Hi, our bridge crews map rebar corrosion by half-cell potential: they wet the concrete, hold a copper sulphate electrode against it and read its voltage against the reinforcement. On piers and deck soffits that takes a lift truck and a closed lane. I'd like a small climbing robot to do it. It should drive over walls and soffits in any heading, cross the 3 mm steps that formwork leaves, and read while it moves, at 3 m a minute or better. It works in dry weather, but in concrete dust and its own dripping water.

The base station stays on the ground, up to 20 m below. It gives 56 V DC and an RS-485 line through a cable with 1 mm² power cores, ending in a five-contact M12 L-coded plug. Water comes in a 4 x 2.5 mm tube, and the reinforcement lead ends in a 4 mm socket. The three lines weigh about 50 g a metre together. The robot may draw 395 W in steady running. Without its lines it should stay under 2 kg, and within 500 x 400 mm so that it fits our cases.

Crews will set it on the wall while it runs, so keep fingers away from anything that spins, to ISO 13857. If the power fails, nothing may drop on the road; we can rig a fall line from above. We'll build about five a year. Please aim for €4,000 a robot in parts and bought items, without the base station. How it holds on, how it's made and who supplies what is up to you.

## Design

**What has to be held up**

I first estimated 1.6 kg for the robot, but its pieces add up to about 1.8 kg, or 17.7 N. The lines add 0.5 N a metre, so 10 N with all 20 m hanging. The worst pull along a wall is 27.7 N. Under a soffit the same weight pulls straight off the surface. Steps of 3 mm rule out anything that must seal against the concrete.

**Choices weighed**

| Question | Taken | Alternative | Why it loses |
|---|---|---|---|
| Holding on | Spinning vortex in an open shroud | Open propeller of the same 235 mm | 95 N of thrust takes 95^1.5 / √(2 × 1.2 × 0.0434) = 2.9 kW |
| | | Vacuum cup with a sliding skirt | The skirt must close 3 mm steps while it rubs on rough concrete |
| Impeller | 235 mm | 200 mm | For equal force it needs 10,800 rpm and 18% more power, which breaks the 395 W limit |
| Drive | Two motors, four wheels | A motor on each wheel | Adds 86 g and two motor channels |
| Chassis | Sandwich, 4 mm | Solid 4 mm aluminium | 0.096 m² × 4 mm × 2.68 g/cm³ = 1.0 kg, half the mass limit |

**Suction, and who gets it**

Air turning with the impeller at 7,800 rpm (817 rad/s) pulls with π/4 × 1.2 × 817² × 0.117⁴ = 118 N. I allow 10% slip, which leaves 95 N.

Only the tyres grip, so the vortex belongs near them. It sits 140 mm ahead of their mid-axis, where the motor's cup clears the electronics housing by 3.5 mm. The castor wheels trail 302 mm ahead of the tyres, so the tyres take (302 − 140) / 302 = 54%, or 51 N. The electrode's 2 N push behind them costs 2.5 N, leaving 48 N on a wall.

The shroud's lip stands 5.5 mm off the concrete. Tyres and plate may give 1.5 mm under suction, which still leaves 4 mm to cross a 3 mm step.

**Driving over steps**

On each side one 12-tooth pinion drives two 45-tooth wheel gears. The axles are 57 mm apart, just enough for 55 mm tyres. Wheels this close scrub little when the robot turns on the spot.

- Needed per side: 27.7 N × 0.0275 m / 2 = 0.38 N m on a wall, and an estimated 0.56 N m over a step.
- Available: 0.15 N m × 3.75 × 0.9 = 0.5 N m rated, 0.75 N m peak.
- Speed: 85 rpm / 3.75 = 23 rpm, or 0.065 m/s.

Each live axle runs in two 684 bearings, one in each holder, so the gear and tyre sit between supports.

The front castors have 19 mm wheels, which would stub on a step. A PTFE skid swivels with each fork. Its 7° ramp rises from 0.4 to 3.3 mm and lifts the wheel first.

**An impeller that is handled while it runs**

The impeller is riveted from laser-cut sheet: a 0.6 mm disc, sixteen Z-bent vanes and a ring that closes them into a box. It needs no tooling and little stock, which suits five a year and the price aim. I estimate its first critical speed at a quarter above running speed; a spin test must confirm that.

Tilting the running robot loads the disc as a gyroscope. A 1.5 mm doubler therefore backs the disc between hub and vanes. The rivet heads run 1.3 mm from the chassis, so the running robot should not be turned faster than about 70° a second, also an estimate.

The motor drives directly and is rated at 0.37 N m against an estimated drag of 0.36. That margin is thin: the drag must be measured before release, and any excess saved at impeller or guard, since driving it with a stronger motor would break the 395 W limit.

The guard is 2 mm aluminium with 3.8 mm slots. The nearest rivets run 2.8 mm behind it. Its spokes wind with the swirl, to brake the air less than radial ones.

The cooling fan has a grille of 1 mm aluminium on each face, with 3.8 mm slots too. Fingers can reach its lower face through the housing's open end. There the blades would run only 1.8 mm behind the grille, so a 1 mm spacer lifts the fan and makes that 2.8 mm. Above they run 3.4 mm behind. The slots leave a little over half of the fan's opening free.

**A wet contact that follows the surface**

A felt-covered wheel, 28 mm in diameter, trails 16 mm behind a swivel, which its hose lets turn about once each way. Water passes down the hollow swivel axle, through the fork and into the wheel, so the same water wets the concrete and connects the reference electrode. A small board ahead of the impeller motor reads that electrode against the reinforcement.

A 0.5 mm wire spring with five coils gives 0.22 N/mm. Compressed by 9 mm it presses with 2 N. The wheel can move 3 mm out and 4 mm in.

**Power and water up 20 m**

395 W at 50 V is 7.9 A. Over 0.78 Ω that drops 6 V, so 50 V arrives. An isolated 500 W converter makes 12 V on board for the bought motors and controller, behind a 12.5 A fuse.

Water needs 2.0 bar for the height and 0.2 bar for flow. The water line is tied to the sensor plate before its barb, so a snag doesn't pull on that barb. The gear motors' cables unplug at the motors. Leads through the front wall sit in open notches, so the cover lifts off them.

**Pieces and how they are made**

| Pieces | Material | Process and what it asks |
|---|---|---|
| Chassis core; two skins | ABS; aluminium 5052 | Laser-cut, bonded on four pins |
| Impeller sheets, guard, fan grilles and spacer, nose lip, housing | Aluminium 5052 | Laser-cut; vanes, lip and housing bent or rolled |
| Hub, motor cup, pillars | Aluminium 6061 | Turned; hub bore and disc seat in one chucking |
| Wheel holders | Acetal | Milled from three sides |
| Wheel gears; pinions; axles | Acetal; brass; stainless steel | Turned, gears hobbed |
| Shroud, rims, stand-offs, housing ends, measuring box | PA12 | Powder-printed, no tooling |
| Fork, elbow, shaft cover, fluid connector | Resin | Printed with their water ways |
| Electrode wheel, bush; wheel shaft; swivel axle | PVC; acetal; PC | Turned, no metal in the water |
| Sensor plate; skids | Acrylic; PTFE | Milled |
| Reference electrode's tube; cap; rod | Acrylic; PVC; copper | Turned; rod sawn |
| Three circuit boards | FR4 | Etched and assembled |

Motors, castors, model-car tyres, fan, converter, speed controller, bearings and connectors are bought.

**Assembly and service**

1. Bond the chassis with the guard's nuts between its skins.
2. Build each drive as a module, drop it into its window and screw it down.
3. Fit castors, lip and skids, then the electrode castor on its plate.
4. Fit the impeller motor, then the wired housing base.
5. Fit impeller, shroud and guard, then the housing cover with the fan and its grilles, the measuring box and the lines.

Six screws free the guard and the shroud, which wears. The electrode's cap pulls out by hand for cleaning and refilling.

**Check against the brief**

| Target | Verdict |
|---|---|
| Walls and soffits, any heading | To be tested. I count on a friction of 0.7. With 4 m of lines the worst heading needs an estimated 0.51 |
| 20 m of lines | Missed on grip in two cases: slanting down a wall needs 0.74 and a step up a wall 0.81. There the fall line must carry the lines, and also nose down with more than an estimated 14 m, where the water line may kink. Whether you can rig the fall line to carry them is still to be asked; otherwise suction or the tyres' friction must rise, and the water line needs a guard against kinking |
| 3 mm steps | Lip clears by 1 mm. The wheel gears clear by 1.3 mm less what the tyres give under suction; if the tyres alone give the full 1.5 mm, the teeth touch a step that runs between gear and tyre, which is to be tested. Grip to be tested: 0.66 up a wall with 4 m of lines. The skids meet a step before the castor wheels only up to about 45° off square; at a flatter angle the robot must first turn toward the step. The electrode's 3 mm outward travel has no reserve, so its collar and the groove for its pin must sit higher on the axle, which has 2 mm left above the collar; whether that is enough has to be worked out |
| Reading on the move | To be tested |
| 3 m a minute | Met by calculation, 3.9 |
| 56 V, 395 W steady | Not shown: the estimate takes all 395 W, without margin; peaks reach 8.9 A. The steady draw must be measured, and any excess saved at impeller or guard |
| Plug, tube and lead from the ground | Met: five-pin M12 L-coded socket, 3.5 mm barb for the tube, 4 mm plug for the lead |
| Set on the wall while it runs | Missed for quick hands, and to be tested; it must turn no faster than about 70° a second, and a turn by hand, from rest to rest, peaks at up to twice its mean speed, so a quarter turn must take at least 2 × 90 / 70 = 2.6 s. The impeller needs a stiffer disc, or more room toward both chassis and guard, worked out for the quickest turn a crew makes; that may cost weight or suction |
| Under 2 kg | About 1.8 kg on estimate, without the changes at impeller, guard, motor cup and gears. These must fit into the other 0.2 kg, which is to be checked |
| 500 x 400 mm | Met: about 450 x 340 mm with lip and swinging fork |
| Fingers, ISO 13857 | Met at the impeller's guard only while nothing presses on it and nobody tilts the robot, with 2.8 mm behind the slots where 2 is asked; a 30 N push leaves an estimated 0.8 mm. A turn at 70° a second may dip the impeller's rim by 1.3 mm, which leaves 1.5 mm without a push; with one, the rivets can strike the guard. The guard must be stiffened, and the impeller's change chosen, so that 2 mm remain under that push and the quickest turn together; how has to be worked out, and it may cost suction. Met on estimate at the cooling fan: a 30 N push bends its grilles by about 0.5 mm, which leaves 3.4 − 0.5 = 2.9 mm above and 2.8 − 0.5 = 2.3 mm below. Whether it still cools enough through them is to be tested. Missed at the motor cup: the shaft's end spins 3.5 mm behind an 8 mm hole in its crown, where 5 is asked, so that hole must be closed or cut to 4 mm. Missed at the open wheel gears, which need covers. Their teeth run 4.3 mm off the concrete, and a 3 mm step leaves 1.3 mm of that, less what the tyres give under suction, too little for a cover underneath; a gear train that makes room for one has to be worked out |
| Power failure | Only the fall line holds the robot; there is no battery. Its two 6 mm eyes need a pull test, at the jerk of a fall into a slack line, which has to be worked out |
| Dust and drips | To be tested; gears and housing are open |
| €4,000 | Not costed. Sheet parts, printed parts and bought drives serve it, and no piece needs a mould |

**Hands on a running robot**

The model that follows doesn't yet have the changes asked for above at impeller, guard, motor cup and gears. All four hold up release, because crews handle the robot while it spins. Added weight and lost suction both come off the tyres' grip, which must then be worked out again. Turning toward a step limits the free heading you asked for. Whether your crews can work that way is an open question to you; if not, the skids need ramps for flatter angles.

design.py (build123d, millimetres) builds the pieces and their assembly, and ends with product, the parts list, where each made piece names the folder of its shop programs. Its other words: bodies: what moves as one, the first standing still; joins: how the copies of a body hold; joints: a tree, each at 0 in the pose drawn; holds_by: the pair that keeps a setting, or hand, or load; lifted: off the floor for this move; stops: copies that meet at the end of a range; couples: gears, screws, belts and cables; rolls: how it runs on the floor; springs: their two ends; cables: drawn only; order: each copy with the way it comes from, and how far; show: about six seconds of the product at work; along: threaded on before the wire is fixed; carries: the load of its use; yearly: how many are made in a year; spec: the ratings, loads, sizes and flows of such a product; drives: what moves each axis; tools: tool points with their payload. Part 1 of 4:

FILE: design.py
"""Vortex climbing robot that maps corrosion in reinforced concrete with a wetted electrode wheel.

The concrete is the plane z = 0, be it deck, wall or soffit; under a soffit +z hangs downward.
Sizes are given with the chassis' rear edge on y = 0 and its nose toward +y; HEADING then turns the whole robot.
"""
import math

from build123d import *


# ---- Standard parts
PAN_HEADS = {1.6: (3.2, 1.3), 2: (4, 1.6), 2.2: (4.2, 1.8), 2.5: (5, 2.1), 3: (5.6, 2.4)}  # ISO 7045: head diameter, height
NUTS = {1.6: (3.2, 1.3), 2: (4, 1.6), 2.5: (5, 2), 3: (5.5, 2.4), 5: (8, 4.7)}  # across flats, height
LOCK_NUTS = {2.5: (4.7, 2.75), 5: (7.5, 6.2)}  # ISO 10511: diameter of the collar, height
CLEAR = {1.6: 1.8, 2: 2.2, 2.2: 2.4, 2.5: 2.7, 3: 3.4}  # clearance holes
PILOT = 1.7  # for 2.2 tapping screws
SUNK_HEADS = {2.5: 5.6, 3: 6.7}  # ISO 10642
SINKS = {d: head + 0.1 for d, head in SUNK_HEADS.items()}
BEARING_BORE, BEARING_D, BEARING_W = 4, 9, 4  # ball bearing 684
BEARING_SEAT = BEARING_D - 0.04  # press fit in plastics
BEARING_RELIEF = 7  # a shoulder with this hole touches the outer ring only
LEAD_IN = 0.3

# ---- Chassis
PLATE_W, PLATE_L, PLATE_T = 340, 395, 4
NOSE_W, PARALLEL_L, CORNER_R = 195, 150, 15
PLATE_Z = 27
DECK = PLATE_Z + PLATE_T  # the outer face
SKIN_T, CORE_PITCH, CORE_RIB, CORE_RIM, CORE_PAD_D, LEAST_BAY = 0.5, 52, 3, 5, 16, 150  # a sandwich; the least bay is an area
CORE_T, CORE_Y = PLATE_T - 2 * SKIN_T, 215  # the lattice is laid out about that y
NUT_TRAP, LEG_HEAD_HOLE = NUTS[2.5][0] + 0.2, 7
EYE_D, EYES = 6, [(x, PLATE_L - 11) for x in (-26, 26)]  # a fall line is tied through both
NOTCH_W, NOTCH_L, NOTCH_R = 61, 46, 3
WINDOW_IN, WINDOW_OUT, WINDOW_L, WINDOW_R = 99, 156.5, 122, 5
WINDOW_PLAY, WEB_LEAD_IN = 0.5, 0.8  # on each side of a drive module
REGISTER_D = 4  # the three layers are bonded on four pins of a fixture, through these holes and the eyes
LIP_W, LIP_TIP_W, LIP_FOOT, LIP_R, LIP_ANGLE = 176, 188, 24, 60, 30  # the rolled lip on the nose
MOTOR_SLOT_IN, MOTOR_SLOT_W = 36, 18
TAPE_T = 0.2
TAPE_LEFT, TAPE_RIGHT, TAPE_REACH, TAPE_TONGUE = -87, 71, 54, 82
LEAD_D, LEAD_TAPE_W, LEAD_TAPE_L, LEAD_TAPE_AT = 2.4, 40, 50, (-98, 180)
LEAD_STRAP_W, LEAD_STRAP_L, LEAD_STRAP_AT, LEAD_STRAP_TURN = 24, 19, (-77, 285), -35

# ---- Drive modules; sizes named _AT are distances from the centre line
DRIVE_Y = 70
TYRE_D, TYRE_W, TYRE_AT, TYRE_SHOULDER = 55, 24, 137, 3.5
TREAD_PITCHES, TREAD_DEPTH, TREAD_BLOCK = 36, 1.1, 3.4
TYRE_WALL, BEAD_W = 1.3, 23
AXLE_Z = TYRE_D / 2
MODULE, GEAR_TEETH, PINION_TEETH, SHIFT, BACKLASH = 1, 45, 12, 0.3, 0.08
CENTRES = MODULE * (GEAR_TEETH + PINION_TEETH) / 2
GEAR_D, PINION_D = MODULE * (GEAR_TEETH + 2 - 2 * SHIFT), MODULE * (PINION_TEETH + 2 + 2 * SHIFT)
GEAR_AT, GEAR_W, GEAR_HUB_D, GEAR_HUB_L = 112.5, 9, 16, 6
GEAR_POCKETS, GEAR_POCKET_D, GEAR_POCKET_R, GEAR_POCKET_DEPTH = 6, 9, 14, 7
PINION_AT, PINION_W, PINION_HUB_D, PINION_HUB_L = 112, 10, 9.5, 5
RIM_SEAT_D, RIM_LIP_D, RIM_WALL = 39, 42, 1.2
RIM_HUB_D, RIM_FLANGE_D, RIM_FLANGE_T, RIM_SPOKES, RIM_SPOKE_W, RIM_SPOKE_T = 10, 22, 3, 6, 1.8, 6
RIM_SCREWS, RIM_SCREW_R, RIM_TAP_DEPTH = 3, 8, 6
INNER_AT, OUTER_AT = 105, 151  # the holders' faces toward the wheels
INNER_WEB, INNER_W, INNER_H, INNER_RIB_H = INNER_AT - WINDOW_IN - WINDOW_PLAY, 13, 6, 2
OUTER_WEB, OUTER_W, OUTER_H = WINDOW_OUT - OUTER_AT - WINDOW_PLAY, 13, 4
HOLDER_L, WEB_L, WEB_R = 94, 74, 3.5
WEB_DROP, KEEL_DROP, KEEL_L = 7, 10.5, 36  # below the axles
INNER_SCREWS, INNER_SCREW_AT = (-43, -31, -19, 19, 31, 43), 95.5
OUTER_SCREWS, OUTER_SCREW_AT = (-41, -15, 0, 15, 41), 160
AXLE_BAR, AXLE_D, AXLE_PLAY, END_PLAY, FLAT_DEPTH, FLAT_L = 6, 5, 0.03, 0.4, 0.5, 5
AXLE_L = OUTER_AT - INNER_AT - END_PLAY  # between its shoulders
GEARHEAD_D, GEARHEAD_L, MOTOR_D, MOTOR_L, ENCODER_L = 16, 27, 14, 25, 8
MOTOR_WALL, MOTOR_BOSS_D, MOTOR_PCD, MOTOR_SHAFT_D, MOTOR_SHAFT_L = 3, 5.5, 10, 3, 15  # face of a 16 mm planetary head
MOTOR_POCKET_D = GEARHEAD_D + 0.2
MOTOR_AT = INNER_AT - MOTOR_WALL
MOTOR_BACK = -GEARHEAD_L - MOTOR_L - ENCODER_L
MOTOR_PLUG, MOTOR_PLUG_R, MOTOR_PLUG_OUT, MOTOR_SOCKET_WALL = (10.5, 3.4, 7), 6.5, 2.5, 0.8  # six ways at a pitch of 1.5, on the encoder

# ---- Vortex unit
VORTEX_Y = DRIVE_Y + 140  # close to the housing, so that the tyres get the greater share of the suction
SHROUD_D, SHROUD_GAP, SHROUD_WALL, SHROUD_RIM_H, SHROUD_LIP_R = 260, 5.5, 1.2, 9, 3  # under suction, tyres and plate give up to 1.5 of the gap
CHAMBER_D, SHROUD_FLANGE_D, SHROUD_SCREWS, SHROUD_SCREW_R, SHROUD_BOSS_D, SHROUD_HOLE = 240, 248, 6, 123, 8, 3.1
GUARD_D, GUARD_T, GUARD_LUG_D, GUARD_PLAY = 244, 2, 9, 0.3
GUARD_RINGS, GUARD_SLOT, GUARD_WEB, GUARD_SPOKES = 17, 3.8, 2, 12  # ISO 13857 asks 2 behind slots up to 4
GUARD_SWEEP = 1.5  # degrees that a spoke winds on for each mm of radius
GUARD_Z = SHROUD_GAP  # flush with the lip
IMPELLER_D, IMPELLER_H, DISC_T, DISC_TOP, RING_BORE = 235, 13, 0.6, 24.5, 164
DOUBLER_D, DOUBLER_T, DOUBLER_BORE, DOUBLER_RIVET_R = 80, 1.5, 13, 36
DOUBLER_Z = DISC_TOP - DISC_T - DOUBLER_T
AIR_HOLES, AIR_HOLE_D, AIR_HOLE_R = 4, 5, 23.5  # the impeller draws the motor's cooling air through these
VANES, VANE_T, VANE_BEND, VANE_FOOT, VANE_IN, VANE_OUT, VANE_NOSE = 16, 0.5, 0.5, 7.5, DOUBLER_D / 2 + 1, 117, 6
VANE_H = IMPELLER_H - 2 * DISC_T
RIVET_D, RIVET_HOLE, RIVET_OFFSET, FOOT_RIVET_RADII, TOE_RIVET_RADII = 2, 2.1, 4, (45, 79, 113), (86, 113)
BELL_D, OUTRUNNER_H, OUTRUNNER_BASE_D, OUTRUNNER_BASE_T, STATOR_D, STATOR_L = 37.3, 30, 32, 4, 31, 15  # outrunner 3115
STUD_D, STUD_L, SHANK_D, SHANK_L = 5, 16, 4.98, 8  # its M5 stud begins with a ground shank
OUTRUNNER_PCD = 19  # four M3
HUB_BOSS_D, HUB_BOSS_L, HUB_FLANGE_D, HUB_FLANGE_T, HUB_SPIGOT_D = 14, 4, 38, 4, 12
HUB_SCREWS, HUB_SCREW_R, HUB_BORE, HUB_SPIGOT = 4, 15, STUD_D, HUB_SPIGOT_D - 0.02
SEAT_Z = DISC_TOP + HUB_FLANGE_T + HUB_BOSS_L
CUP_D, CUP_BORE, CUP_FLANGE_D, CUP_FLANGE_T, CUP_SPIGOT = 43, 40, 58, 3, 2
CUP_SEAT_D = CUP_D + 0.2
CUP_DEPTH = SEAT_Z + OUTRUNNER_H - DECK
CUP_CROWN, CUP_CROWN_D, CUP_RELIEF_D, CUP_SCREWS, CUP_SCREW_R = 3, 39, 8, 4, 25.5
CUP_VENT_D, CUP_VENT_R, CUP_LEAD_D = 5, 12, 8  # over the four gaps in the motor's base
PHASE_D, PHASE_BUSH_BORE, PHASE_BUSH_D, PHASE_BUSH_LIP = 2.6, 5.8, 10, 1.5

# ---- Front castors
CASTOR_X, CASTOR_Y, CASTOR_TRAIL = 68, PLATE_L - 13, 10  # far forward, so that they take little of the suction from the tyres
CASTOR_WHEEL_D, CASTOR_WHEEL_W, CASTOR_PIN_D, CASTOR_FORK_W, CASTOR_LEG_T = 19, 8, 4, 10.8, 1.2
CASTOR_AXLE, CASTOR_PIVOT = (-CASTOR_TRAIL, CASTOR_WHEEL_D / 2), (2, 15)  # y, z of the fork's two tubular rivets
CASTOR_PLATE, CASTOR_PLATE_T, CASTOR_HEAD_D, CASTOR_HEAD_H = (28, 22), 1.2, 16, 3
CASTOR_HOLES = [(x, y) for x in (-11, 11) for y in (-8, 8)]
SHIM_T = 1
CASTOR_H = PLATE_Z - SHIM_T
FORM_OFFSET = 3  # the step between two panels of formwork, ACI 347 class A
SKID_W, SKID_GAP, SKID_SOLE, SKID_RAMP, SKID_SLOPE, SKID_TOP = 22, 0.4, 6, 24, 7, 19
SKID_SLOT_W, SKID_SLOT_END, SKID_HOLE = CASTOR_FORK_W + 0.1, 10, 2.6  # its holes match the rivets' bore

# ---- Electrode castor; it trails toward -y
SWIVEL_Y, SWIVEL_POSE, TRAIL = 9, 10, 16
PLUNGE_OUT, PLUNGE_IN = 3, 4
STANDOFF_W, STANDOFF_L, STANDOFF_H, STANDOFF_BEVEL = 10, 40, 18, 2.5
STANDOFF_X = (NOTCH_W + STANDOFF_W) / 2
FOOT_SCREWS, FOOT_SCREW_X, PILOT_DEPTH = (12, 28), 36, 7
SENSOR_W, SENSOR_T, SENSOR_R = 72, 4, 1.5
SENSOR_Z = DECK + STANDOFF_H
SENSOR_SCREWS, SENSOR_SCREW_X = (5, 20, 35), 33
BUSH_D, BUSH_L, BUSH_BORE = 11, 15, 8
BUSH_FIT, BUSH_CHAMFER = BUSH_D - 0.06, 0.5
LINER_D, LINER_L, LINER_BORE, LINER_FLANGE_D, LINER_FLANGE_T = BUSH_BORE + 0.06, BUSH_L - 1, 6.15, 13, 1
STEM_D, STEM_BORE, STEM_FOOT_D, STEM_FOOT_Z, STEM_L = 6, 2, 7, 32, 45
STEM_FOOT_L = SENSOR_Z - LINER_FLANGE_T - PLUNGE_IN - STEM_FOOT_Z  # its shoulder ends the plunge
BARB_D, BARB_NECK_D, BARB_TIP_D, BARB_L, BARB_CONE = 4, 3.4, 3.2, 8, 3  # for hose of 3 bore
COLLAR_D, COLLAR_L, COLLAR_BORE, COLLAR_CHAMFER = 10, 8, 6.05, 1
COLLAR_Z = SENSOR_Z + BUSH_L + PLUNGE_OUT
PIN_D, PIN_L, PIN_WALL, PIN_OFFSET = 1.5, 6, 0.3, 3.1  # ISO 8752; it passes the axle in a groove
PIN_Z, PIN_GROOVE_D, PIN_GROOVE_W = COLLAR_Z + COLLAR_L / 2, 4.5, 1.6
SPRING_D, SPRING_WIRE, SPRING_COILS, SPRING_FREE = 8.4, 0.5, 5, 19
ELBOW_D, ELBOW_Z0, ELBOW_Z1, ELBOW_ARM_W, ELBOW_FLANGE_T = 10, 27.5, 38, 6, 3
SPRING_L = SENSOR_Z - LINER_FLANGE_T - ELBOW_Z1
CHANNEL_D, CHANNEL_Z, CHANNEL_LOW_Z = 2, 33.5, 30
FORK_IN, FORK_OUT, FORK_T, FORK_Z0, BAR_Z0, BAR_Z1 = 12, 18, 8, 7, 29.5, 36.5
FORK_FRONT = FORK_T / 2 - TRAIL
PAD_W, PAD_H, PAD_T = 17, 9.6, 3
PAD_SCREWS = [(x, CHANNEL_Z + z) for x in (-6, 6) for z in (-2.9, 2.9)]
BLEED_D, BLEED_H, BLEED_X = 5, 5, 5
CHEEK_W, CHEEK_Z1 = 15, 20  # the water side's arm widens round the shaft
ROLLER_D, ROLLER_W, FELT_T, FELT_SEAM = 28, 20, 3, 2
ROLLER_Z = ROLLER_D / 2
ROLLER_BODY_D = ROLLER_D - 2 * FELT_T
COVER_SCREWS = [(-TRAIL - 5.2, ROLLER_Z), (-TRAIL + 5.2, ROLLER_Z), (-TRAIL + 1.8, 26)]
COVER_T, COVER_CHAMFER, CONDUIT_W, CONDUIT_Y = 3.5, 0.6, 1.6, -TRAIL - 1.6
COVER_TRAP, COVER_TRAP_DEPTH = NUTS[1.6][0] + 0.1, 2  # nuts and screw tips lie below the arm's face
GASKET_T, GASKET_GAP, GASKET_BOSS_D, GASKET_NOTCH_W = 1.5, 1, 3.2, 3.4  # the bosses set the gap
SHAFT_SEAT_D, SHAFT_HEAD_D, SHAFT_HEAD_T, SHAFT_FLATS, SHAFT_PORT_D, SHAFT_TAP_DEPTH = 5, 6.4, 1.5, 5.2, 1.5, 5.6
SHAFT_D, SHAFT_NOSE_D, SHAFT_NOSE_L = BEARING_BORE - 0.02, 3.3, 1  # its nose opens the seals' lips
END_FLANGE_D, END_FLANGE_T = 7.5, 1.2
SHAFT_HALF, SHAFT_WAY_L = ROLLER_W / 2 + 0.1, FORK_OUT + 1
SHAFT_PORT_SINK = 2.1  # so that the cross hole doesn't cut the seal that passes it
SEAL_D, SEAL_W, SEAL_GRIP, SEAL_LIP_D, ROLLER_BORE = 8, 2, 0.2, 3.5, 4.5  # a springless lip seal G 4 x 8 x 2 in a bore 8 H8
WELL_D, WELL_DEPTH, SPOKE_CHANNELS, SPOKE_W = 8, 2, 4, 2
RECESS_D, SPIGOT_PLAY, SPIGOT_L = 14, 0.04, 1.5  # centres the wheel's halves on each other

# ---- Reference electrode; its own z runs from the cap's end to the nose
CELL_D, CELL_L, CELL_BORE, CELL_NOSE_D, CELL_NOSE_L = 11, 33, 8, 6, 5
CELL_X, CELL_Y = -16, 30
CELL_NEST_W, CELL_NEST_L = 4.6, CELL_L + 4
CELL_RISE = math.sqrt(CELL_D**2 - CELL_NEST_W**2) / 2
CELL_Z = SENSOR_Z + SENSOR_T + CELL_RISE
FRIT_D, FRIT_L, CELL_FLOOR, CELL_DRILL, CELL_SEAT_L = 3, 4, 4, CELL_BORE - 0.2, 12
CAP_D, CAP_L, CAP_PLUG_D, CAP_PLUG_L, CAP_BORE = 9.6, 10, CELL_BORE - 0.1, 7, 3.05
GRIP_GROOVES, GRIP_GROOVE_D, GRIP_GROOVE_W = (-2.5, -5, -7.5), 8.4, 1
CAP_GROOVE_D, CAP_GROOVES, GLAND_L, SEAL_CORD = 6.3, (2, 4.8), 1.4, 1  # two O-rings 6.3 x 1, squeezed by 15%
ROD_D, ROD_L, ROD_OUT = 3, 42, CAP_L + 7
SLEEVE_D, SLEEVE_L, BAND_W, BAND_FOOT = 5, 14, 8, 4
TEE_D, TEE_L, TEE_PORT = 9, 13, 9.5
BARB_ROOT, BARB_BLEND = TEE_D / 2 + 0.5, 0.7
HOSE_D, HOSE_X, CLAMP_AT = 4.2, CELL_X + CELL_L + TEE_PORT - 1, 3.3  # a hose clamp lies so far from its barb's root
LINE_D, INLET_GROW = 4, -0.5  # the water line is polyurethane tube 4 x 2.5, and its barb so much slimmer than the loop's
ANCHOR_Y, SADDLE_L, SADDLE_FOOT_T, SADDLE_RIB = 12, 7, 1.5, (2.5, 5)  # where the water line is tied down
FAIRLEAD_Y, FAIRLEAD_L, FAIRLEAD_D, FAIRLEAD_BORE, FAIRLEAD_R = 7.5, 4, 6.6, LINE_D + 0.2, 0.5
TIE_X, NOSE_TIE_X, TIE_W, TIE_T, TIE_SLOT, TIE_TAIL = -13, 7, 2.5, 1, (3.6, 2.2), 9
TIE_HEAD, NOSE_TAIL_R, NOSE_TAIL_ANGLE = (5, 3.6, 4.7), 36, 36
TIE_SPAN = CELL_D + TIE_T

# ---- Housing
HOUSING_W, HOUSING_Y0, HOUSING_Y1, HOUSING_TOP, HOUSING_BEVEL = 164, 100, 185, 82, 9
SHEET_T, SHEET_BEND, BASE_T, BASE_BEND = 0.8, 0.8, 1, 1
PANEL_Y, PANEL_TOP, SEAM = HOUSING_Y0 + BASE_T, HOUSING_TOP - HOUSING_BEVEL, 1  # the rear wall's inner face and top; the cover's bevel ends so far short of it
LEG_D, LEG_L = 6, 12
HOUSING_Z = DECK + NUTS[3][1] + LEG_L
FLOOR_Z = HOUSING_Z + BASE_T
FRAME_RIM, FRAME_LIP, FRAME_WALL, FRAME_PLAY = 1.5, 2.5, 3, 0.2
COVER_W = HOUSING_W - 2 * FRAME_RIM
BASE_W, BASE_Y1 = COVER_W - 2 * FRAME_PLAY, HOUSING_Y1 - SHEET_T - FRAME_PLAY
FRAME_SCREWS, FRAME_SCREW_X, FRAME_BOSS_H = (127, 158), 76, 7
END_WINDOW = (109, 178, 54, 76)  # y0, y1, z0, z1
PILLARS, PILLAR_D, PILLAR_TAP = [(x, y) for x in (52, -67) for y in (119, 166)], 6, 7
PILLAR_L, TOMMY_D = HOUSING_TOP - SHEET_T - FLOOR_Z, 2
VENT_PITCH, VENT_COUNT, VENT_Z, VENT_STEP = 18, 7, 59.5, 6.5
LARGE_VENT_D, LARGE_VENT_X, SMALL_VENT_D = 6, 39, 3.2
LARGE_VENTS = [(LARGE_VENT_X - VENT_PITCH * k, VENT_Z) for k in range(VENT_COUNT)]
MOTOR_VENTS, VENT_GROMMET_BORE, VENT_GROMMET_D = [LARGE_VENTS[0], LARGE_VENTS[4]], 4.5, 7.5  # the gear motors' leads enter here
SMALL_VENTS = [(x + VENT_PITCH / 2, z + step) for x, z in LARGE_VENTS for step in (-VENT_STEP, VENT_STEP)]
DRAIN_D, DRAIN_SPAN, DRAIN_UP = 1.2, 108, 1.8  # two small holes in the cover's bevel, so far from its edge
LOUVRE_W, LOUVRE_PITCH = 2.5, 6
LOUVRES = [(30, 118 + LOUVRE_PITCH * k, 30) for k in range(10)] + [(-69, 127.5 + LOUVRE_PITCH * k, 14) for k in range(6)]  # x, y, length
GROMMET_HOLE, GROMMET_BORE, GROMMET_D, GROMMET_GROOVE, GROMMET_THROAT = 10, 7, 14, 1, 8.6
GROMMETS = [(-54, 58), (-1.5, 72), (58, FLOOR_Z + GROMMET_D / 2)]  # x, z; in keyhole notches of the front wall, so that the cover lifts off their leads
RELIEF_Y = HOUSING_Y1 - 5.5
FAN_S, FAN_T, FAN_PITCH, FAN_BORE, FAN_FLANGE, FAN_HUB, FAN_BLADES, FAN_ARM = 70, 25, 61.5, 66.5, 4, 31, 7, 3  # 70 mm axial fan
FAN_X, FAN_Y, FAN_OPENING = -25, 146, 64
FAN_HOLES = [(x * FAN_PITCH / 2, y * FAN_PITCH / 2) for x in (-1, 1) for y in (-1, 1)]
GRILLE_T, GRILLE_RINGS, GRILLE_SPOKES, GRILLE_SPOKE_W, GRILLE_LEAD_W = 1, 3, 8, 3, 8  # slots and webs as wide as the guard's; the widest spoke is slit for the fan's leads
SOCKET_X, SOCKET_Z, SOCKET_D, SOCKET_HOLE, SOCKET_NECK, SOCKET_FLANGE_D = 67.5, 58.5, 16, 16.2, 7, 19  # its panel thread is M16 x 1.5
COUPLING_D, COUPLING_L, SOCKET_BORE, SOCKET_FRONT = 12, 7, 10.2, 17  # M12 x 1, L-coded, IEC 61076-2-111
CONTACTS, CONTACT_D, CONTACT_R, CONTACT_TAIL = 5, 1.5, 2.85, 12
SOCKET_NUT_D, SOCKET_NUT_T = 20, 3
BEZEL, BEZEL_T = (54, 80, 47.5, 71.5), 2  # x0, x1, z0, z1
BEZEL_SCREWS = [(57, 51.5), (75.5, 68.5)]  # x, z
LAMP_X, LAMP_Z, LAMP_D, LAMP_HOLE = 58, 67, 5, 5.1
PLUG_D, PLUG_L, WRAP_D, WRAP_L, TETHER_D, TETHER_LEAN = 15, 46, 21, 21, 4.5, 32
FUSE_Y, FUSE_Z, FUSE_D = 142, 65, 12  # holder for 5 x 20 fuses
POWER, POWER_AT = (55, 77), (-35.5, 142.5)
POWER_HOLES = [(x, y) for x in (-24, 24) for y in (-35, 35)]
POWER_PLUGS = {"tether": (8, 34), "switch": (-18.5, 22), "impeller": (-19, -24), "control": (-6, -33)}
POWER_WIRES = {"tether": (5.4, 1.8), "impeller": (7.2, 3)}  # soldered pairs: pitch, hole
CONVERTER, CONVERTER_X, FIN_H = (36.8, 58.4, 12.7), 8, 11  # DOSA quarter brick, and its place on the power board
CONVERTER_HOLES = [(x, y) for x in (-13.1, 13.1) for y in (-23.6, 23.6)]
CONVERTER_PINS = [(7.62, 25.4, 1), (0, 25.4, 1), (-7.62, 25.4, 1), (-7.62, -25.4, 1.5), (7.62, -25.4, 1.5)]  # x, y, diameter of +in, on/off, -in, -out, +out
CONVERTER_PIN_L, CONVERTER_PIN_PLAY = 3.6, 0.5
ESC, ESC_AT = (9, 42, 22), (-1.5, 139)  # on edge between the boards
BOARD_T, BOARD_POST_D, BOARD_POST_L = 1.6, 4.2, 5  # self-clinching stand-offs M2.5
CONTROL, CONTROL_AT = (42, 77), (26, 142.5)
CONTROL_PLUGS = {"supply": (-7, 34), "measuring": (6.5, 33), "fan": (-16.5, 25), "line": (18, 26.5), "throttle": (-16.5, 1), "lamp": (16.5, -6), "left motor": (-8.5, -27.5), "right motor": (8.5, -27.5)}
CONTROL_HOLES = [(x, y) for x in (-17.5, 17.5) for y in (-35, 35)]

# ---- Measuring unit
METER, METER_Y, METER_WALL, METER_R = (47, 30, 21), 278, 1.2, 2
METER_BOARD, METER_POSTS, METER_POST_D, METER_POST_H = (43, 26), [(-18, 9.5), (18, -9.5)], 5, 6.5
METER_PLUGS, TERMINAL_PITCH = {"inputs": (-17, -3.2), "bus": (17.5, 1.5)}, 3.5  # the inputs are screw terminals for 1.5 mm2
METER_GATES, METER_GATE_H = {"inputs": 18, "bus": 10}, 5.5  # the leads' ways in its end walls

# ---- What hangs on its leads: place, and lean from +z toward +x
JACK_L, JACK_W, JACK_T, JACK_NOSE, JACK_PIN_D, JACK_PIN_L = 24.5, 13, 8, 6, 4, 11  # stacking 4 mm plug
JACK_CAP, JACK_RIBS, JACK_RIB_PITCH, JACK_RIB_L = 2, 10, 1.2, 5.5
JACK_PAIR_AT, JACK_PAIR_LEAN, JACK_TWIST = (-83, 38, 53), 48, 55
JACK_TAPED_AT = (-82, 46, DECK + 2 * TAPE_T + JACK_T / 2 + 0.5)
SWITCH_AT, SWITCH_LEAN, SWITCH_CASE, SWITCH_PIVOT, SWITCH_THROW = (-53, 195, 109.5), 34, (12.5, 12, 10), 5, 25
CLIPS_AT, CLIP_LEAN, CLIP_L = [(31, 166, 88.5), (27, 179, 92)], (50, 40), 23
SPLICE_AT = (-5, 192, 99)
FAN_PLUG, FAN_PLUG_AT, FAN_PLUG_TURN, FAN_PLUG_LEAN = (5.5, 3.8, 13), (-95, 193, 57), 36, -110

BASE = (Align.CENTER, Align.CENTER, Align.MIN)
CUT = Mode.SUBTRACT


# ---- Features that many pieces share
def rod(d, z0, z1, at=((0, 0),), mode=Mode.ADD):
    """Cylinders along z."""
    with Locations(*[(x, y, z0) for x, y in at]):
        Cylinder(d / 2, z1 - z0, align=BASE, mode=mode)


def hole(d, z0, z1, at=((0, 0),)):
    rod(d, z0, z1, at, CUT)


def blind_hole(d, start, way, depth, tip_d=None):
    """A drilled hole with its 118 degree point; with tip_d, a tapped one with the tap drill's run-on of 1 mm or more."""
    with Locations(Plane(start, z_dir=way).location):
        Cylinder(d / 2, depth, align=BASE, mode=CUT)
        if tip_d:
            d, depth = tip_d, depth + run_on(d - tip_d)
            Cylinder(d / 2, depth, align=BASE, mode=CUT)
        with Locations((0, 0, depth)):
            Cone(d / 2, 0, 0.3 * d, align=BASE, mode=CUT)


def run_on(pitch):
    return max(1, 2 * pitch)


def bar(d, start, end, mode=Mode.ADD):
    """A cylinder from one point to another."""
    way = Vector(end) - Vector(start)
    with Locations(Plane(start, z_dir=way).location):
        Cylinder(d / 2, way.length, align=BASE, mode=mode)


def block(xs, ys, zs, mode=Mode.ADD):
    with Locations((sum(xs) / 2, sum(ys) / 2, sum(zs) / 2)):
        Box(abs(xs[1] - xs[0]), abs(ys[1] - ys[0]), abs(zs[1] - zs[0]), mode=mode)


def half_section(*points):
    """A sketch of (radius, z) points, to revolve about z."""
    with BuildSketch(Plane.XZ) as section:
        Polygon(*points, align=None)
    return section.sketch


def both(size):
    return -size / 2, size / 2


def ring_of(radius, count, start=0):
    return [(radius * math.cos(a), radius * math.sin(a)) for a in (math.radians(start + 360 * k / count) for k in range(count))]


def about(centre, points):
    return [(centre[0] + x, centre[1] + y) for x, y in points]


def circles(part, d):
    """The round edges of that diameter, lowest first."""
    return part.edges().filter_by(GeomType.CIRCLE).filter_by(lambda e: abs(e.radius - d / 2) < 1e-4).sort_by(Axis.Z)


def involute_gear(teeth, shift):
    """Outline of a 20 degree spur gear with a tooth on +x."""
    pitch_r, pressure = MODULE * teeth / 2, math.radians(20)
    base_r, tip_r, root_r = pitch_r * math.cos(pressure), pitch_r + MODULE * (1 + shift), pitch_r - MODULE * (1.25 - shift)
    inv = lambda a: math.tan(a) - a
    half_tooth = (MODULE * (math.pi / 2 + 2 * shift * math.tan(pressure)) - BACKLASH) / (2 * pitch_r)
    half = lambda r: half_tooth + inv(pressure) - inv(math.acos(min(base_r / r, 1)))
    start_r = max(base_r, root_r)
    radii = [start_r + (tip_r - start_r) * (k / 4) ** 1.5 for k in range(5)]
    at = lambda r, a: (r * math.cos(a), r * math.sin(a))
    with BuildSketch() as outline:
        with BuildLine():
            for k in range(teeth):
                mid, step = 2 * math.pi * k / teeth, 2 * math.pi / teeth
                for side in (-1, 1):
                    Spline([at(r, mid + side * half(r)) for r in radii])
                    if start_r > root_r:
                        Line(at(root_r, mid + side * half(start_r)), at(start_r, mid + side * half(start_r)))
                ThreePointArc(at(tip_r, mid - half(tip_r)), at(tip_r, mid), at(tip_r, mid + half(tip_r)))
                ThreePointArc(at(root_r, mid + half(start_r)), at(root_r, mid + step / 2), at(root_r, mid + step - half(start_r)))
        make_face()
    return outline.sketch


# ---- Chassis
HOLDER_HOLES = [(s * x, DRIVE_Y + y) for s in (1, -1) for x, ys in ((INNER_SCREW_AT, INNER_SCREWS), (OUTER_SCREW_AT, OUTER_SCREWS)) for y in ys]
CASTOR_SCREWS = [(s * CASTOR_X + x, CASTOR_Y + y) for s in (1, -1) for x, y in CASTOR_HOLES]
FOOT_HOLES = [(s * FOOT_SCREW_X, y) for s in (1, -1) for y in FOOT_SCREWS]
CUP_HOLES = ring_of(CUP_SCREW_R, CUP_SCREWS, 45)
SHROUD_HOLES = ring_of(SHROUD_SCREW_R, SHROUD_SCREWS, 30)
REGISTERS = [(x, STANDOFF_L / 2) for x in (-STANDOFF_X, STANDOFF_X)]
TRAPS = about((0, VORTEX_Y), SHROUD_HOLES)  # the outer skin is pierced for the guard screws' tips
PLATE_HOLES = {"impeller holder's seat": (CUP_SEAT_D, [(0, VORTEX_Y)]), "impeller holder's screws": (CLEAR[3], about((0, VORTEX_Y), CUP_HOLES)), "fall line": (EYE_D, EYES),
               "bonding pins": (REGISTER_D, REGISTERS)}
CORE_HOLES = {**PLATE_HOLES, "small screws": (CORE_T, HOLDER_HOLES + CASTOR_SCREWS + FOOT_HOLES)}
SKIN_HOLES = {**PLATE_HOLES, "holder and castor screws": (CLEAR[2], HOLDER_HOLES + CASTOR_SCREWS), "stand-off screws": (CLEAR[2.2], FOOT_HOLES), "guard screws": (CLEAR[2.5], TRAPS)}
INNER_SKIN_HOLES = {**SKIN_HOLES, "leg screws' heads": (LEG_HEAD_HOLE, PILLARS)}
OUTER_SKIN_HOLES = {**SKIN_HOLES, "leg screws": (CLEAR[3], PILLARS)}


def chassis_outline():
    with BuildSketch() as outline:
        side = [(NOTCH_W / 2, NOTCH_L), (NOTCH_W / 2, 0), (PLATE_W / 2, 0), (PLATE_W / 2, PARALLEL_L), (NOSE_W / 2, PLATE_L)]
        Polygon(*side, *[(-x, y) for x, y in reversed(side)], align=None)
        fillet([v for v in outline.vertices() if abs(v.Y) < 1 and abs(v.X) > NOTCH_W], CORNER_R)
        fillet([v for v in outline.vertices() if abs(v.Y - NOTCH_L) < 1 or abs(v.Y - PLATE_L) < 1], NOTCH_R)
    return outline.sketch


def wheel_window():
    """The opening for the wheels on +x, with the slot in which their motor lies."""
    with BuildSketch() as window:
        with Locations(((WINDOW_IN + WINDOW_OUT) / 2, DRIVE_Y)):
            RectangleRounded(WINDOW_OUT - WINDOW_IN, WINDOW_L, WINDOW_R)
        with Locations(((MOTOR_SLOT_IN + WINDOW_OUT - WINDOW_R) / 2, DRIVE_Y)):
            RectangleRounded(WINDOW_OUT - WINDOW_R - MOTOR_SLOT_IN, MOTOR_SLOT_W, NOTCH_R)
    return window.sketch


def plate_layer(thickness, holes):
    with BuildPart() as layer:
        extrude(chassis_outline(), thickness, dir=(0, 0, 1))
        for turn in (0, 180):
            extrude(wheel_window().rotate(Axis((0, DRIVE_Y, 0), (0, 0, 1)), turn), thickness, dir=(0, 0, 1), mode=CUT)
        for d, places in holes.values():
            hole(d, 0, thickness, places)
    return layer.part


def core_bays():
    """The openings between the core's ribs; it stays solid along every edge and round every screw."""
    with BuildSketch() as inside:
        add(chassis_outline())
        offset(amount=-CORE_RIM)
    with BuildSketch() as solid:
        for side in (1, -1):
            for reach, length in ((INNER_SCREW_AT, WINDOW_L), (MOTOR_SLOT_IN, MOTOR_SLOT_W)):
                with Locations((side * PLATE_W / 2, DRIVE_Y)):
                    Rectangle(PLATE_W - 2 * (reach - CORE_RIM), length + 2 * CORE_RIM)
            with Locations((side * CASTOR_X, CASTOR_Y)):
                Rectangle(*[size + CORE_RIM for size in CASTOR_PLATE])
        Rectangle(NOTCH_W + 2 * STANDOFF_W, 2 * (DRIVE_Y - CORE_RIM) - MOTOR_SLOT_W)
        with Locations((0, VORTEX_Y)):
            Circle(CUP_FLANGE_D / 2 + CORE_RIB)
        with Locations((0, CORE_Y)):
            for turn in (45, -45):
                Rectangle(2 * CORE_PITCH * math.sqrt(2), 2 * CORE_RIB, turn)  # braces that spread the suction
        with Locations(*PILLARS, *TRAPS, *EYES):
            Circle(CORE_PAD_D / 2)
    with BuildSketch() as bays:
        with Locations((0, CORE_Y)), GridLocations(CORE_PITCH, CORE_PITCH, 6, 8):
            RectangleRounded(CORE_PITCH - CORE_RIB, CORE_PITCH - CORE_RIB, CORE_RIB)
        add(inside.sketch, mode=Mode.INTERSECT)
        add(solid.sketch, mode=CUT)
    return [bay for bay in bays.faces() if bay.area > LEAST_BAY]


def make_chassis_plate():
    """The lattice core, to which the two skins are bonded with polyurethane."""
    with BuildPart() as plate:
        add(plate_layer(CORE_T, CORE_HOLES))
        extrude(core_bays(), CORE_T, dir=(0, 0, 1), mode=CUT)
        with BuildSketch():
            with Locations(*TRAPS):
                RegularPolygon(NUT_TRAP / 2, 6, major_radius=False)  # the guard's nuts lie between the skins
        extrude(amount=CORE_T, mode=CUT)
        with Locations(*[Location((x, y, -SKIN_T), (180, 0, 0)) for x, y in PILLARS]):
            CounterSinkHole(CLEAR[3] / 2, SINKS[3] / 2, PLATE_T, 90)  # flush over the impeller
    return plate.part


def make_inner_skin():
    """Faces the concrete, and is the vortex chamber's roof."""
    return plate_layer(SKIN_T, INNER_SKIN_HOLES)


def make_outer_skin():
    return plate_layer(SKIN_T, OUTER_SKIN_HOLES)


def lip_outline(reach):
    """From its foot on the nose to so far ahead of it."""
    side = [(LIP_W / 2, PLATE_L - LIP_FOOT), (LIP_W / 2, PLATE_L), (LIP_TIP_W / 2, PLATE_L + reach)]
    with BuildSketch() as outline:
        Polygon(*side, *[(-x, y) for x, y in reversed(side)], align=None)
        fillet([v for v in outline.vertices() if abs(v.Y - PLATE_L) > 1], 1)
    return outline.sketch


def make_nose_lip():
    """A fender under the castors' screws, rolled away from the concrete; its right half mirrors the left"""
    with BuildPart() as lip:
        block(both(LIP_TIP_W), (PLATE_L - LIP_FOOT, PLATE_L), (0, SKIN_T))
        revolve(lip.faces().sort_by(Axis.Y)[-1], Axis((0, PLATE_L, LIP_R + SKIN_T), (1, 0, 0)), LIP_ANGLE)
        extrude(lip_outline((LIP_R + SKIN_T) * math.sin(math.radians(LIP_ANGLE))), LIP_R, dir=(0, 0, 1), mode=Mode.INTERSECT)
        hole(CLEAR[2], 0, SKIN_T, CASTOR_SCREWS)
        hole(EYE_D, 0, SKIN_T, EYES)
    return lip.part


def make_edge_tape():
    """Keeps splashes out of the plate's cut edge."""
    with BuildPart() as tape:
        block((TAPE_LEFT, TAPE_RIGHT), (-TAPE_T, TAPE_REACH), (0, PLATE_T + TAPE_T))
        block(both(NOTCH_W), (0, TAPE_TONGUE), (0, PLATE_T + TAPE_T))
        with BuildSketch():
            RectangleRounded(NOTCH_W - 2 * TAPE_T, 2 * (NOTCH_L - TAPE_T), NOTCH_R - TAPE_T)
        extrude(amount=DECK, mode=CUT)
        extrude(chassis_outline(), PLATE_T, dir=(0, 0, 1), mode=CUT)
        for side in (1, -1):
            block((side * NOTCH_W / 2, side * (NOTCH_W / 2 + STANDOFF_W)), (0, STANDOFF_L), (0, DECK), CUT)
    return tape.part


def make_masking_tape():
    """Holds the reinforcement lead and its plug down."""
    inner = -NOTCH_W / 2 - STANDOFF_W - 0.5
    with BuildPart() as tape:
        with BuildSketch():
            Polygon((inner, 0.5), (inner, TAPE_REACH), (-62, TAPE_REACH), (-68, 24), (-88, 20), (-96, 8), (-118, 8), (-118, 0.5), align=None)
        extrude(amount=TAPE_T)
    return tape.part


def strap(width, rise, foot):
    """The section of a tape that arches over something so wide and high, with a foot on each side of it on y = 0."""
    with BuildSketch() as section:
        Rectangle(width + 2 * (TAPE_T + foot), TAPE_T, align=(Align.CENTER, Align.MIN))
        for grow, mode in ((TAPE_T, Mode.ADD), (0, CUT)):
            RectangleRounded(width + 2 * grow, 2 * (rise + grow), min(width, rise) / 2 + grow - 0.01, mode=mode)
        Rectangle(2 * width, 2 * rise, align=(Align.CENTER, Align.MAX), mode=CUT)
    return section.sketch


def make_lead_tape(width, length):
    """Holds the three measuring leads to the chassis, side by side."""
    with BuildPart() as tape:
        extrude(Plane.XZ * strap(3 * LEAD_D, LEAD_D, (width - 3 * LEAD_D) / 2 - TAPE_T), length / 2, both=True)
    return tape.part


# ---- Drive module. Holders: x along the robot, y away from the concrete, the face toward the wheels on z = 0
FLANGE_Y = DECK - AXLE_Z
AXLES = [(-CENTRES, 0), (CENTRES, 0)]
MOTOR_HOLES = [(0, y) for y in both(MOTOR_PCD)]


def holder_outline(height, keel):
    """A web that reaches through the window, under a flange of that height."""
    side = [(KEEL_L / 2, -keel)] * (keel > WEB_DROP) + [(WEB_L / 2, -WEB_DROP), (WEB_L / 2, FLANGE_Y), (HOLDER_L / 2, FLANGE_Y), (HOLDER_L / 2, FLANGE_Y + height)]
    with BuildSketch() as outline:
        Polygon(*side, *[(-x, y) for x, y in reversed(side)], align=None)
        fillet([v for v in outline.vertices() if abs(abs(v.X) - WEB_L / 2) < 0.01], WEB_R)
    return outline.sketch


def holder_body(web, width, height, keel, screws, screw_z):
    with BuildPart() as holder:
        extrude(holder_outline(height, keel), web, dir=(0, 0, -1))
        block(both(HOLDER_L), (FLANGE_Y, FLANGE_Y + height), (-width, 0))
        hole(BEARING_SEAT, -BEARING_W, 0, AXLES)
        hole(BEARING_RELIEF, -web, 0, AXLES)
        chamfer(circles(holder, BEARING_SEAT)[-2:], LEAD_IN)
        with BuildSketch(Plane.YZ):
            Polygon((-keel, -web), (WEB_LEAD_IN - keel, -web), (-keel, WEB_LEAD_IN - web), align=None)
        extrude(amount=WEB_L, both=True, mode=CUT)  # leads it into the window
        for x in screws:
            bar(CLEAR[2], (x, FLANGE_Y, screw_z), (x, FLANGE_Y + height, screw_z), CUT)
    return holder.part


def make_inner_holder():
    with BuildPart() as holder:
        add(holder_body(INNER_WEB, INNER_W, INNER_H + INNER_RIB_H, KEEL_DROP, INNER_SCREWS, INNER_SCREW_AT - INNER_AT))
        block(both(HOLDER_L), (FLANGE_Y + INNER_H, FLANGE_Y + INNER_H + INNER_RIB_H), (-INNER_W, -INNER_WEB), CUT)  # leaves a rib along the wheels' side
        hole(MOTOR_POCKET_D, -INNER_W, -MOTOR_WALL)
        hole(MOTOR_BOSS_D, -MOTOR_WALL, 0)
        hole(CLEAR[2], -MOTOR_WALL, 0, MOTOR_HOLES)
    return holder.part


def make_outer_holder():
    return holder_body(OUTER_WEB, OUTER_W, OUTER_H, WEB_DROP, OUTER_SCREWS, OUTER_AT - OUTER_SCREW_AT)


FLAT_Z = GEAR_AT - GEAR_HUB_L / 2 - INNER_AT - END_PLAY / 2  # under the gear's set screw
GEAR_SEAT_L = GEAR_AT + GEAR_W - INNER_AT - END_PLAY / 2


def make_axle():
    with BuildPart() as axle:
        rod(AXLE_D - AXLE_PLAY, 0, GEAR_SEAT_L)
        rod(AXLE_BAR, GEAR_SEAT_L, AXLE_L)
        chamfer(circles(axle, AXLE_BAR)[-1], (AXLE_BAR - AXLE_D) / 2)  # touches the inner ring only
        rod(BEARING_BORE, -BEARING_W, AXLE_L + BEARING_W)
        ends = circles(axle, BEARING_BORE)
        chamfer([ends[0], ends[-1]], LEAD_IN)
        block((AXLE_D / 2 - FLAT_DEPTH, AXLE_D), both(AXLE_D), (FLAT_Z - FLAT_L / 2, FLAT_Z + FLAT_L / 2), CUT)
    return axle.part


RIM_HOLES = ring_of(RIM_SCREW_R, RIM_SCREWS, 30)

def make_wheel_gear():
    with BuildPart() as gear:
        extrude(involute_gear(GEAR_TEETH, -SHIFT), GEAR_W, dir=(0, 0, 1))
        rod(GEAR_HUB_D, -GEAR_HUB_L, 0)
        hole(AXLE_D, -GEAR_HUB_L, GEAR_W)
        chamfer([circles(gear, GEAR_HUB_D)[0], *circles(gear, AXLE_D)], LEAD_IN)
        hole(GEAR_POCKET_D, GEAR_W - GEAR_POCKET_DEPTH, GEAR_W, ring_of(GEAR_POCKET_R, GEAR_POCKETS))
        for x, y in RIM_HOLES:
            blind_hole(2.5, (x, y, GEAR_W), (0, 0, -1), RIM_TAP_DEPTH, 2.05)
        bar(2.5, (0, 0, -GEAR_HUB_L / 2), (GEAR_HUB_D, 0, -GEAR_HUB_L / 2), CUT)  # M2.5 set screw
    return gear.part


def make_pinion():
    with BuildPart() as pinion:
        extrude(involute_gear(PINION_TEETH, SHIFT), PINION_W, dir=(0, 0, 1))
        rod(PINION_HUB_D, -PINION_HUB_L, 0)
        hole(MOTOR_SHAFT_D, -PINION_HUB_L, PINION_W)
        chamfer([circles(pinion, PINION_HUB_D)[0], circles(pinion, MOTOR_SHAFT_D)[0]], LEAD_IN)
        bar(2.5, (0, 0, -PINION_HUB_L / 2), (PINION_HUB_D, 0, -PINION_HUB_L / 2), CUT)  # M2.5 set screw
    return pinion.part


def make_rim():
    """About the tyre's middle; its flange lies on the gear."""
    foot, edge = GEAR_AT + GEAR_W - TYRE_AT, BEAD_W / 2 + RIM_WALL
    with BuildPart() as rim:
        rod(RIM_LIP_D, -edge, edge)
        revolve(half_section((RIM_SEAT_D / 2, -BEAD_W / 2), (RIM_LIP_D, -BEAD_W / 2), (RIM_LIP_D, BEAD_W / 2), (RIM_SEAT_D / 2, BEAD_W / 2)), Axis.Z, mode=CUT)
        hole(RIM_SEAT_D - 2 * RIM_WALL, -edge, edge)
        chamfer(circles(rim, RIM_SEAT_D - 2 * RIM_WALL), RIM_WALL)
        rod(RIM_HUB_D, foot, edge - RIM_WALL)
        rod(RIM_FLANGE_D, foot, foot + RIM_FLANGE_T)
        with BuildSketch(Plane.XY.offset(edge - RIM_WALL)):
            with PolarLocations((RIM_SEAT_D - RIM_WALL) / 4, RIM_SPOKES):
                Rectangle((RIM_SEAT_D - RIM_WALL) / 2, RIM_SPOKE_W)
        extrude(amount=-RIM_SPOKE_T)
        hole(AXLE_BAR + 0.2, foot, edge)
        hole(CLEAR[2.5], foot, foot + RIM_FLANGE_T, RIM_HOLES)
    return rim.part


def tyre_section(inset, seat_r):
    """The tyre's cross-section, so much inside the tread's face."""
    crown, side = TYRE_D / 2 - inset, min(TYRE_W / 2 - inset / 2.2, BEAD_W / 2 if inset else TYRE_W)
    with BuildSketch(Plane.XZ) as section:
        with Locations(((seat_r + crown) / 2, 0)):
            Rectangle(crown - seat_r, 2 * side)
        fillet(section.vertices().group_by(Axis.X)[-1], TYRE_SHOULDER - inset / 2)
    return section.sketch


FOAM_D, FOAM_W = TYRE_D - 2 * (TREAD_DEPTH + TYRE_WALL), BEAD_W - 2 * TYRE_WALL - 1


def make_tyre():
    """Model-car tyre: a row of chevrons, flanked by two staggered rows of slanted blocks on each side."""
    pitch = 360 / TREAD_PITCHES
    with BuildPart() as envelope:
        revolve(tyre_section(0, TYRE_D / 2 - TYRE_SHOULDER - 0.5), Axis.Z)
    blocks = []
    rows = [([(-2.1, 1.5), (0, 0), (2.1, 1.5)], 0)]  # the block's middle line as (across, along), and its stagger
    for side, stagger in ((1, 0.25), (-1, 0.75)):
        rows += [([(side * 2.9, -1.3), (side * 6.2, 1.3)], stagger), ([(side * 7, -0.9), (side * 12.5, 0.9)], stagger + 0.5)]
    for edge, stagger in rows:
        with BuildPart() as lug:
            with BuildSketch(Plane.YZ.offset(RIM_LIP_D / 2)):
                Polygon(*[(t - TREAD_BLOCK / 2, w) for w, t in edge], *[(t + TREAD_BLOCK / 2, w) for w, t in reversed(edge)], align=None)
            extrude(amount=TYRE_D / 4)
            add(envelope.part, mode=Mode.INTERSECT)
        blocks += [lug.part.rotate(Axis.Z, pitch * (k + stagger)) for k in range(TREAD_PITCHES)]
    with BuildPart() as tyre:
        revolve(tyre_section(TREAD_DEPTH, RIM_SEAT_D / 2), Axis.Z)
        add(blocks)
        add(make_tyre_foam(), mode=CUT)
    return tyre.part


def make_tyre_foam():
    with BuildPart() as foam:
        rod(FOAM_D, *both(FOAM_W))
        chamfer(circles(foam, FOAM_D), 1)
        hole(RIM_SEAT_D, *both(FOAM_W))
    return foam.part


def make_motor_plug(grip=0):
    """In place on its gear motor; the rib on its back is the key. Its socket is narrower by the grip."""
    w, t, length = MOTOR_PLUG
    zs = (MOTOR_BACK - MOTOR_PLUG_OUT, MOTOR_BACK - MOTOR_PLUG_OUT + length)
    with BuildPart() as plug:
        block(both(w - grip), (MOTOR_PLUG_R - t / 2, MOTOR_PLUG_R + t / 2), zs)
        block(both(w / 3), (MOTOR_PLUG_R, MOTOR_PLUG_R + (t + MOTOR_SOCKET_WALL) / 2), zs)
    return plug.part


def make_gear_motor():
    """Its mounting face is z = 0; behind it lie the planetary head, the motor and the encoder with its socket."""
    back, (w, t, length), wall = -GEARHEAD_L - MOTOR_L, MOTOR_PLUG, MOTOR_SOCKET_WALL
    with BuildPart() as motor:
        rod(GEARHEAD_D, -GEARHEAD_L, 0)
        rod(MOTOR_D, back, -GEARHEAD_L)
        rod(MOTOR_D - 1, MOTOR_BACK, back)
        chamfer([*circles(motor, GEARHEAD_D), circles(motor, MOTOR_D - 1)[0]], 0.4)
        block(both(w + 2 * wall), (0, MOTOR_PLUG_R + t / 2 + wall), (MOTOR_BACK, MOTOR_BACK + length - MOTOR_PLUG_OUT + wall))
        add(make_motor_plug(grip=0.04), mode=CUT)
        rod(MOTOR_BOSS_D - 0.05, 0, 1.5)
        hole(MOTOR_SHAFT_D + 0.05, -6, 1.5)
        hole(2, -4, 0, MOTOR_HOLES)
    return motor.part


def make_gear_motor_shaft():
    with BuildPart() as shaft:
        rod(MOTOR_SHAFT_D - 0.02, -5.9, MOTOR_SHAFT_L)
        chamfer(shaft.edges().sort_by(Axis.Z)[-1], LEAD_IN)
        block((MOTOR_SHAFT_D / 2 - FLAT_DEPTH, MOTOR_SHAFT_D), both(MOTOR_SHAFT_D), (4, MOTOR_SHAFT_L), CUT)
    return shaft.part


# ---- Vortex unit
def guard_outline(grow=0):
    with BuildSketch() as outline:
        Circle(GUARD_D / 2 + grow)
        with Locations(*SHROUD_HOLES):
            Circle(GUARD_LUG_D / 2 + grow)
    return outline.sketch


def make_shroud():
    """The chamber's wall with its lip, in place under the chassis. The guard's screws draw it flat, and free it when it is worn."""
    w, chamber, rim, flange = SHROUD_WALL, CHAMBER_D / 2, SHROUD_D / 2, SHROUD_FLANGE_D / 2
    lip, step = SHROUD_GAP, SHROUD_GAP + SHROUD_WALL
    with BuildPart() as shroud:
        with BuildSketch(Plane.XZ) as section:
            Polygon((chamber, PLATE_Z), (chamber, lip), (rim, lip), (rim, lip + SHROUD_RIM_H), (rim - w, lip + SHROUD_RIM_H), (rim - w, step),
                    (chamber + w, step), (chamber + w, PLATE_Z - w), (flange, PLATE_Z - w), (flange, PLATE_Z), align=None)
            for x, z, radius in ((rim, lip, SHROUD_LIP_R), (rim - w, step, SHROUD_LIP_R - w)):
                fillet(section.vertices().sort_by_distance((x, z, 0))[0], radius)
        revolve(axis=Axis.Z)
        extrude(Plane.XY.offset(step) * guard_outline(GUARD_PLAY + w), GUARD_T, dir=(0, 0, 1))
        rod(SHROUD_BOSS_D, step, PLATE_Z, SHROUD_HOLES)
        extrude(Plane.XY.offset(lip) * guard_outline(GUARD_PLAY), GUARD_T, dir=(0, 0, 1), mode=CUT)
        hole(CHAMBER_D, lip, PLATE_Z)
        hole(SHROUD_HOLE, lip, PLATE_Z, SHROUD_HOLES)
    return shroud.part


def guard_slot(ring):
    """The opening between two spokes in that ring, counted from the rim."""
    inward = ring * (GUARD_SLOT + GUARD_WEB) + GUARD_SLOT / 2
    radius, pitch, start = SHROUD_SCREW_R - GUARD_LUG_D / 2 - inward, 360 / GUARD_SPOKES, -GUARD_SWEEP * inward
    lean = math.degrees(math.atan(radius * math.radians(GUARD_SWEEP)))
    with BuildSketch() as slots:
        Circle(radius + GUARD_SLOT / 2)
        Circle(radius - GUARD_SLOT / 2, mode=CUT)
        with PolarLocations(radius, 2, 270 + start, 2 * pitch):
            Rectangle(radius / 2, GUARD_WEB, lean, mode=CUT)
    return slots.faces().sort_by(SortBy.AREA)[0]


def make_guard():
    """Keeps fingers out of the impeller. Its spokes wind inward with the swirl, up to 72 degrees off the radius, and so brake it a fifth as much as straight ones.

    A push of 30 N bends it 2.3 under the vanes, which run 5.6 off it, and 2 under the ring's rivets, which run 2.8 off.
    """
    sector = [guard_slot(ring) for ring in range(GUARD_RINGS)]
    with BuildPart() as guard:
        with BuildSketch():
            add(guard_outline())
            with PolarLocations(0, GUARD_SPOKES):
                add(sector, mode=CUT)
        extrude(amount=GUARD_T)
        with Locations(*[Location((x, y, 0), (180, 0, 0)) for x, y in SHROUD_HOLES]):
            CounterSinkHole(SHROUD_HOLE / 2, SINKS[2.5] / 2, GUARD_T, 90)
    return guard.part


def on_each_vane(points):
    return [tuple(Vector(x, y).rotate(Axis.Z, 360 * k / VANES))[:2] for k in range(VANES) for x, y in points]


FOOT_RIVETS = [(r, RIVET_OFFSET) for r in FOOT_RIVET_RADII]
TOE_RIVETS = [(r, VANE_T - RIVET_OFFSET) for r in TOE_RIVET_RADII]
DISC_RIVETS, RING_RIVETS = on_each_vane(FOOT_RIVETS), on_each_vane(TOE_RIVETS)
DOUBLER_RIVETS = ring_of(DOUBLER_RIVET_R, VANES)
HUB_HOLES = ring_of(HUB_SCREW_R, HUB_SCREWS, 45)
DISC_VENTS = ring_of(AIR_HOLE_R, AIR_HOLES)
OUTRUNNER_HOLES = ring_of(OUTRUNNER_PCD / 2, 4)
CUP_LEAD, *CUP_VENTS = ring_of(CUP_VENT_R, 4, 45)


def make_impeller_disc():
    """Its reamed centre runs true on the hub; the riveted impeller is balanced on its hub and motor, to G6.3."""
    with BuildPart() as disc:
        rod(IMPELLER_D, 0, DISC_T)
        hole(HUB_SPIGOT_D, 0, DISC_T)
        hole(CLEAR[3], 0, DISC_T, HUB_HOLES)
        hole(AIR_HOLE_D, 0, DISC_T, DISC_VENTS)
        hole(RIVET_HOLE, 0, DISC_T, DISC_RIVETS + DOUBLER_RIVETS)
    return disc.part


def make_impeller_doubler():
    """Riveted under the disc between hub and vanes, where it carries the suction and the gyroscopic moment of a robot that is tilted while it runs."""
    with BuildPart() as doubler:
        rod(DOUBLER_D, 0, DOUBLER_T)
        hole(DOUBLER_BORE, 0, DOUBLER_T)
        hole(CLEAR[3], 0, DOUBLER_T, HUB_HOLES)
        hole(AIR_HOLE_D, 0, DOUBLER_T, DISC_VENTS)
        hole(RIVET_HOLE, 0, DOUBLER_T, DOUBLER_RIVETS)
    return doubler.part


def make_impeller_ring():
    """With disc and vanes it makes the rim a box, whose first standing wave lies at least a quarter above the 7800 rpm."""
    with BuildPart() as ring:
        rod(IMPELLER_D, 0, DISC_T)
        hole(RING_BORE, 0, DISC_T)
        hole(RIVET_HOLE, 0, DISC_T, RING_RIVETS)
    return ring.part


def make_vane():
    """A Z along a radius: its foot lies under the disc, on z = 0, and its short toe carries the ring."""
    t, low = VANE_T, -VANE_H
    with BuildPart() as vane:
        with BuildSketch(Plane.YZ.offset(VANE_IN)) as section:
            Polygon((0, 0), (0, low + t), (t - VANE_FOOT, low + t), (t - VANE_FOOT, low), (t, low), (t, -t), (VANE_FOOT, -t), (VANE_FOOT, 0), align=None)
            for y, z, radius in ((t, -t, VANE_BEND), (0, 0, VANE_BEND + t), (0, low + t, VANE_BEND), (t, low, VANE_BEND + t)):
                fillet(section.vertices().sort_by_distance((y, z, 0))[0], radius)
        extrude(amount=VANE_OUT - VANE_IN)
        block((0, RING_BORE / 2), both(2 * VANE_FOOT), (low, low + VANE_BEND + t), CUT)
        chamfer(vane.edges().filter_by(Axis.Y).group_by(Axis.X)[0].sort_by(Axis.Z)[0], VANE_NOSE)
        hole(RIVET_HOLE, low, 0, FOOT_RIVETS + TOE_RIVETS)
    return vane.part


def make_impeller_hub():
    """Centred by its reamed bore on the motor's ground shank; the lock nut presses it onto the bell's knurl, which drives it."""
    with BuildPart() as hub:
        rod(HUB_FLANGE_D, 0, HUB_FLANGE_T)
        rod(HUB_BOSS_D, HUB_FLANGE_T, HUB_FLANGE_T + HUB_BOSS_L)
        rod(HUB_SPIGOT, -DISC_T, 0)
        hole(HUB_BORE, -DISC_T, HUB_FLANGE_T + HUB_BOSS_L)
        chamfer([circles(hub, HUB_BOSS_D)[-1], circles(hub, HUB_FLANGE_D)[0], circles(hub, HUB_BORE)[-1]], LEAD_IN)
        hole(3, 0, HUB_FLANGE_T, HUB_HOLES)  # M3
    return hub.part
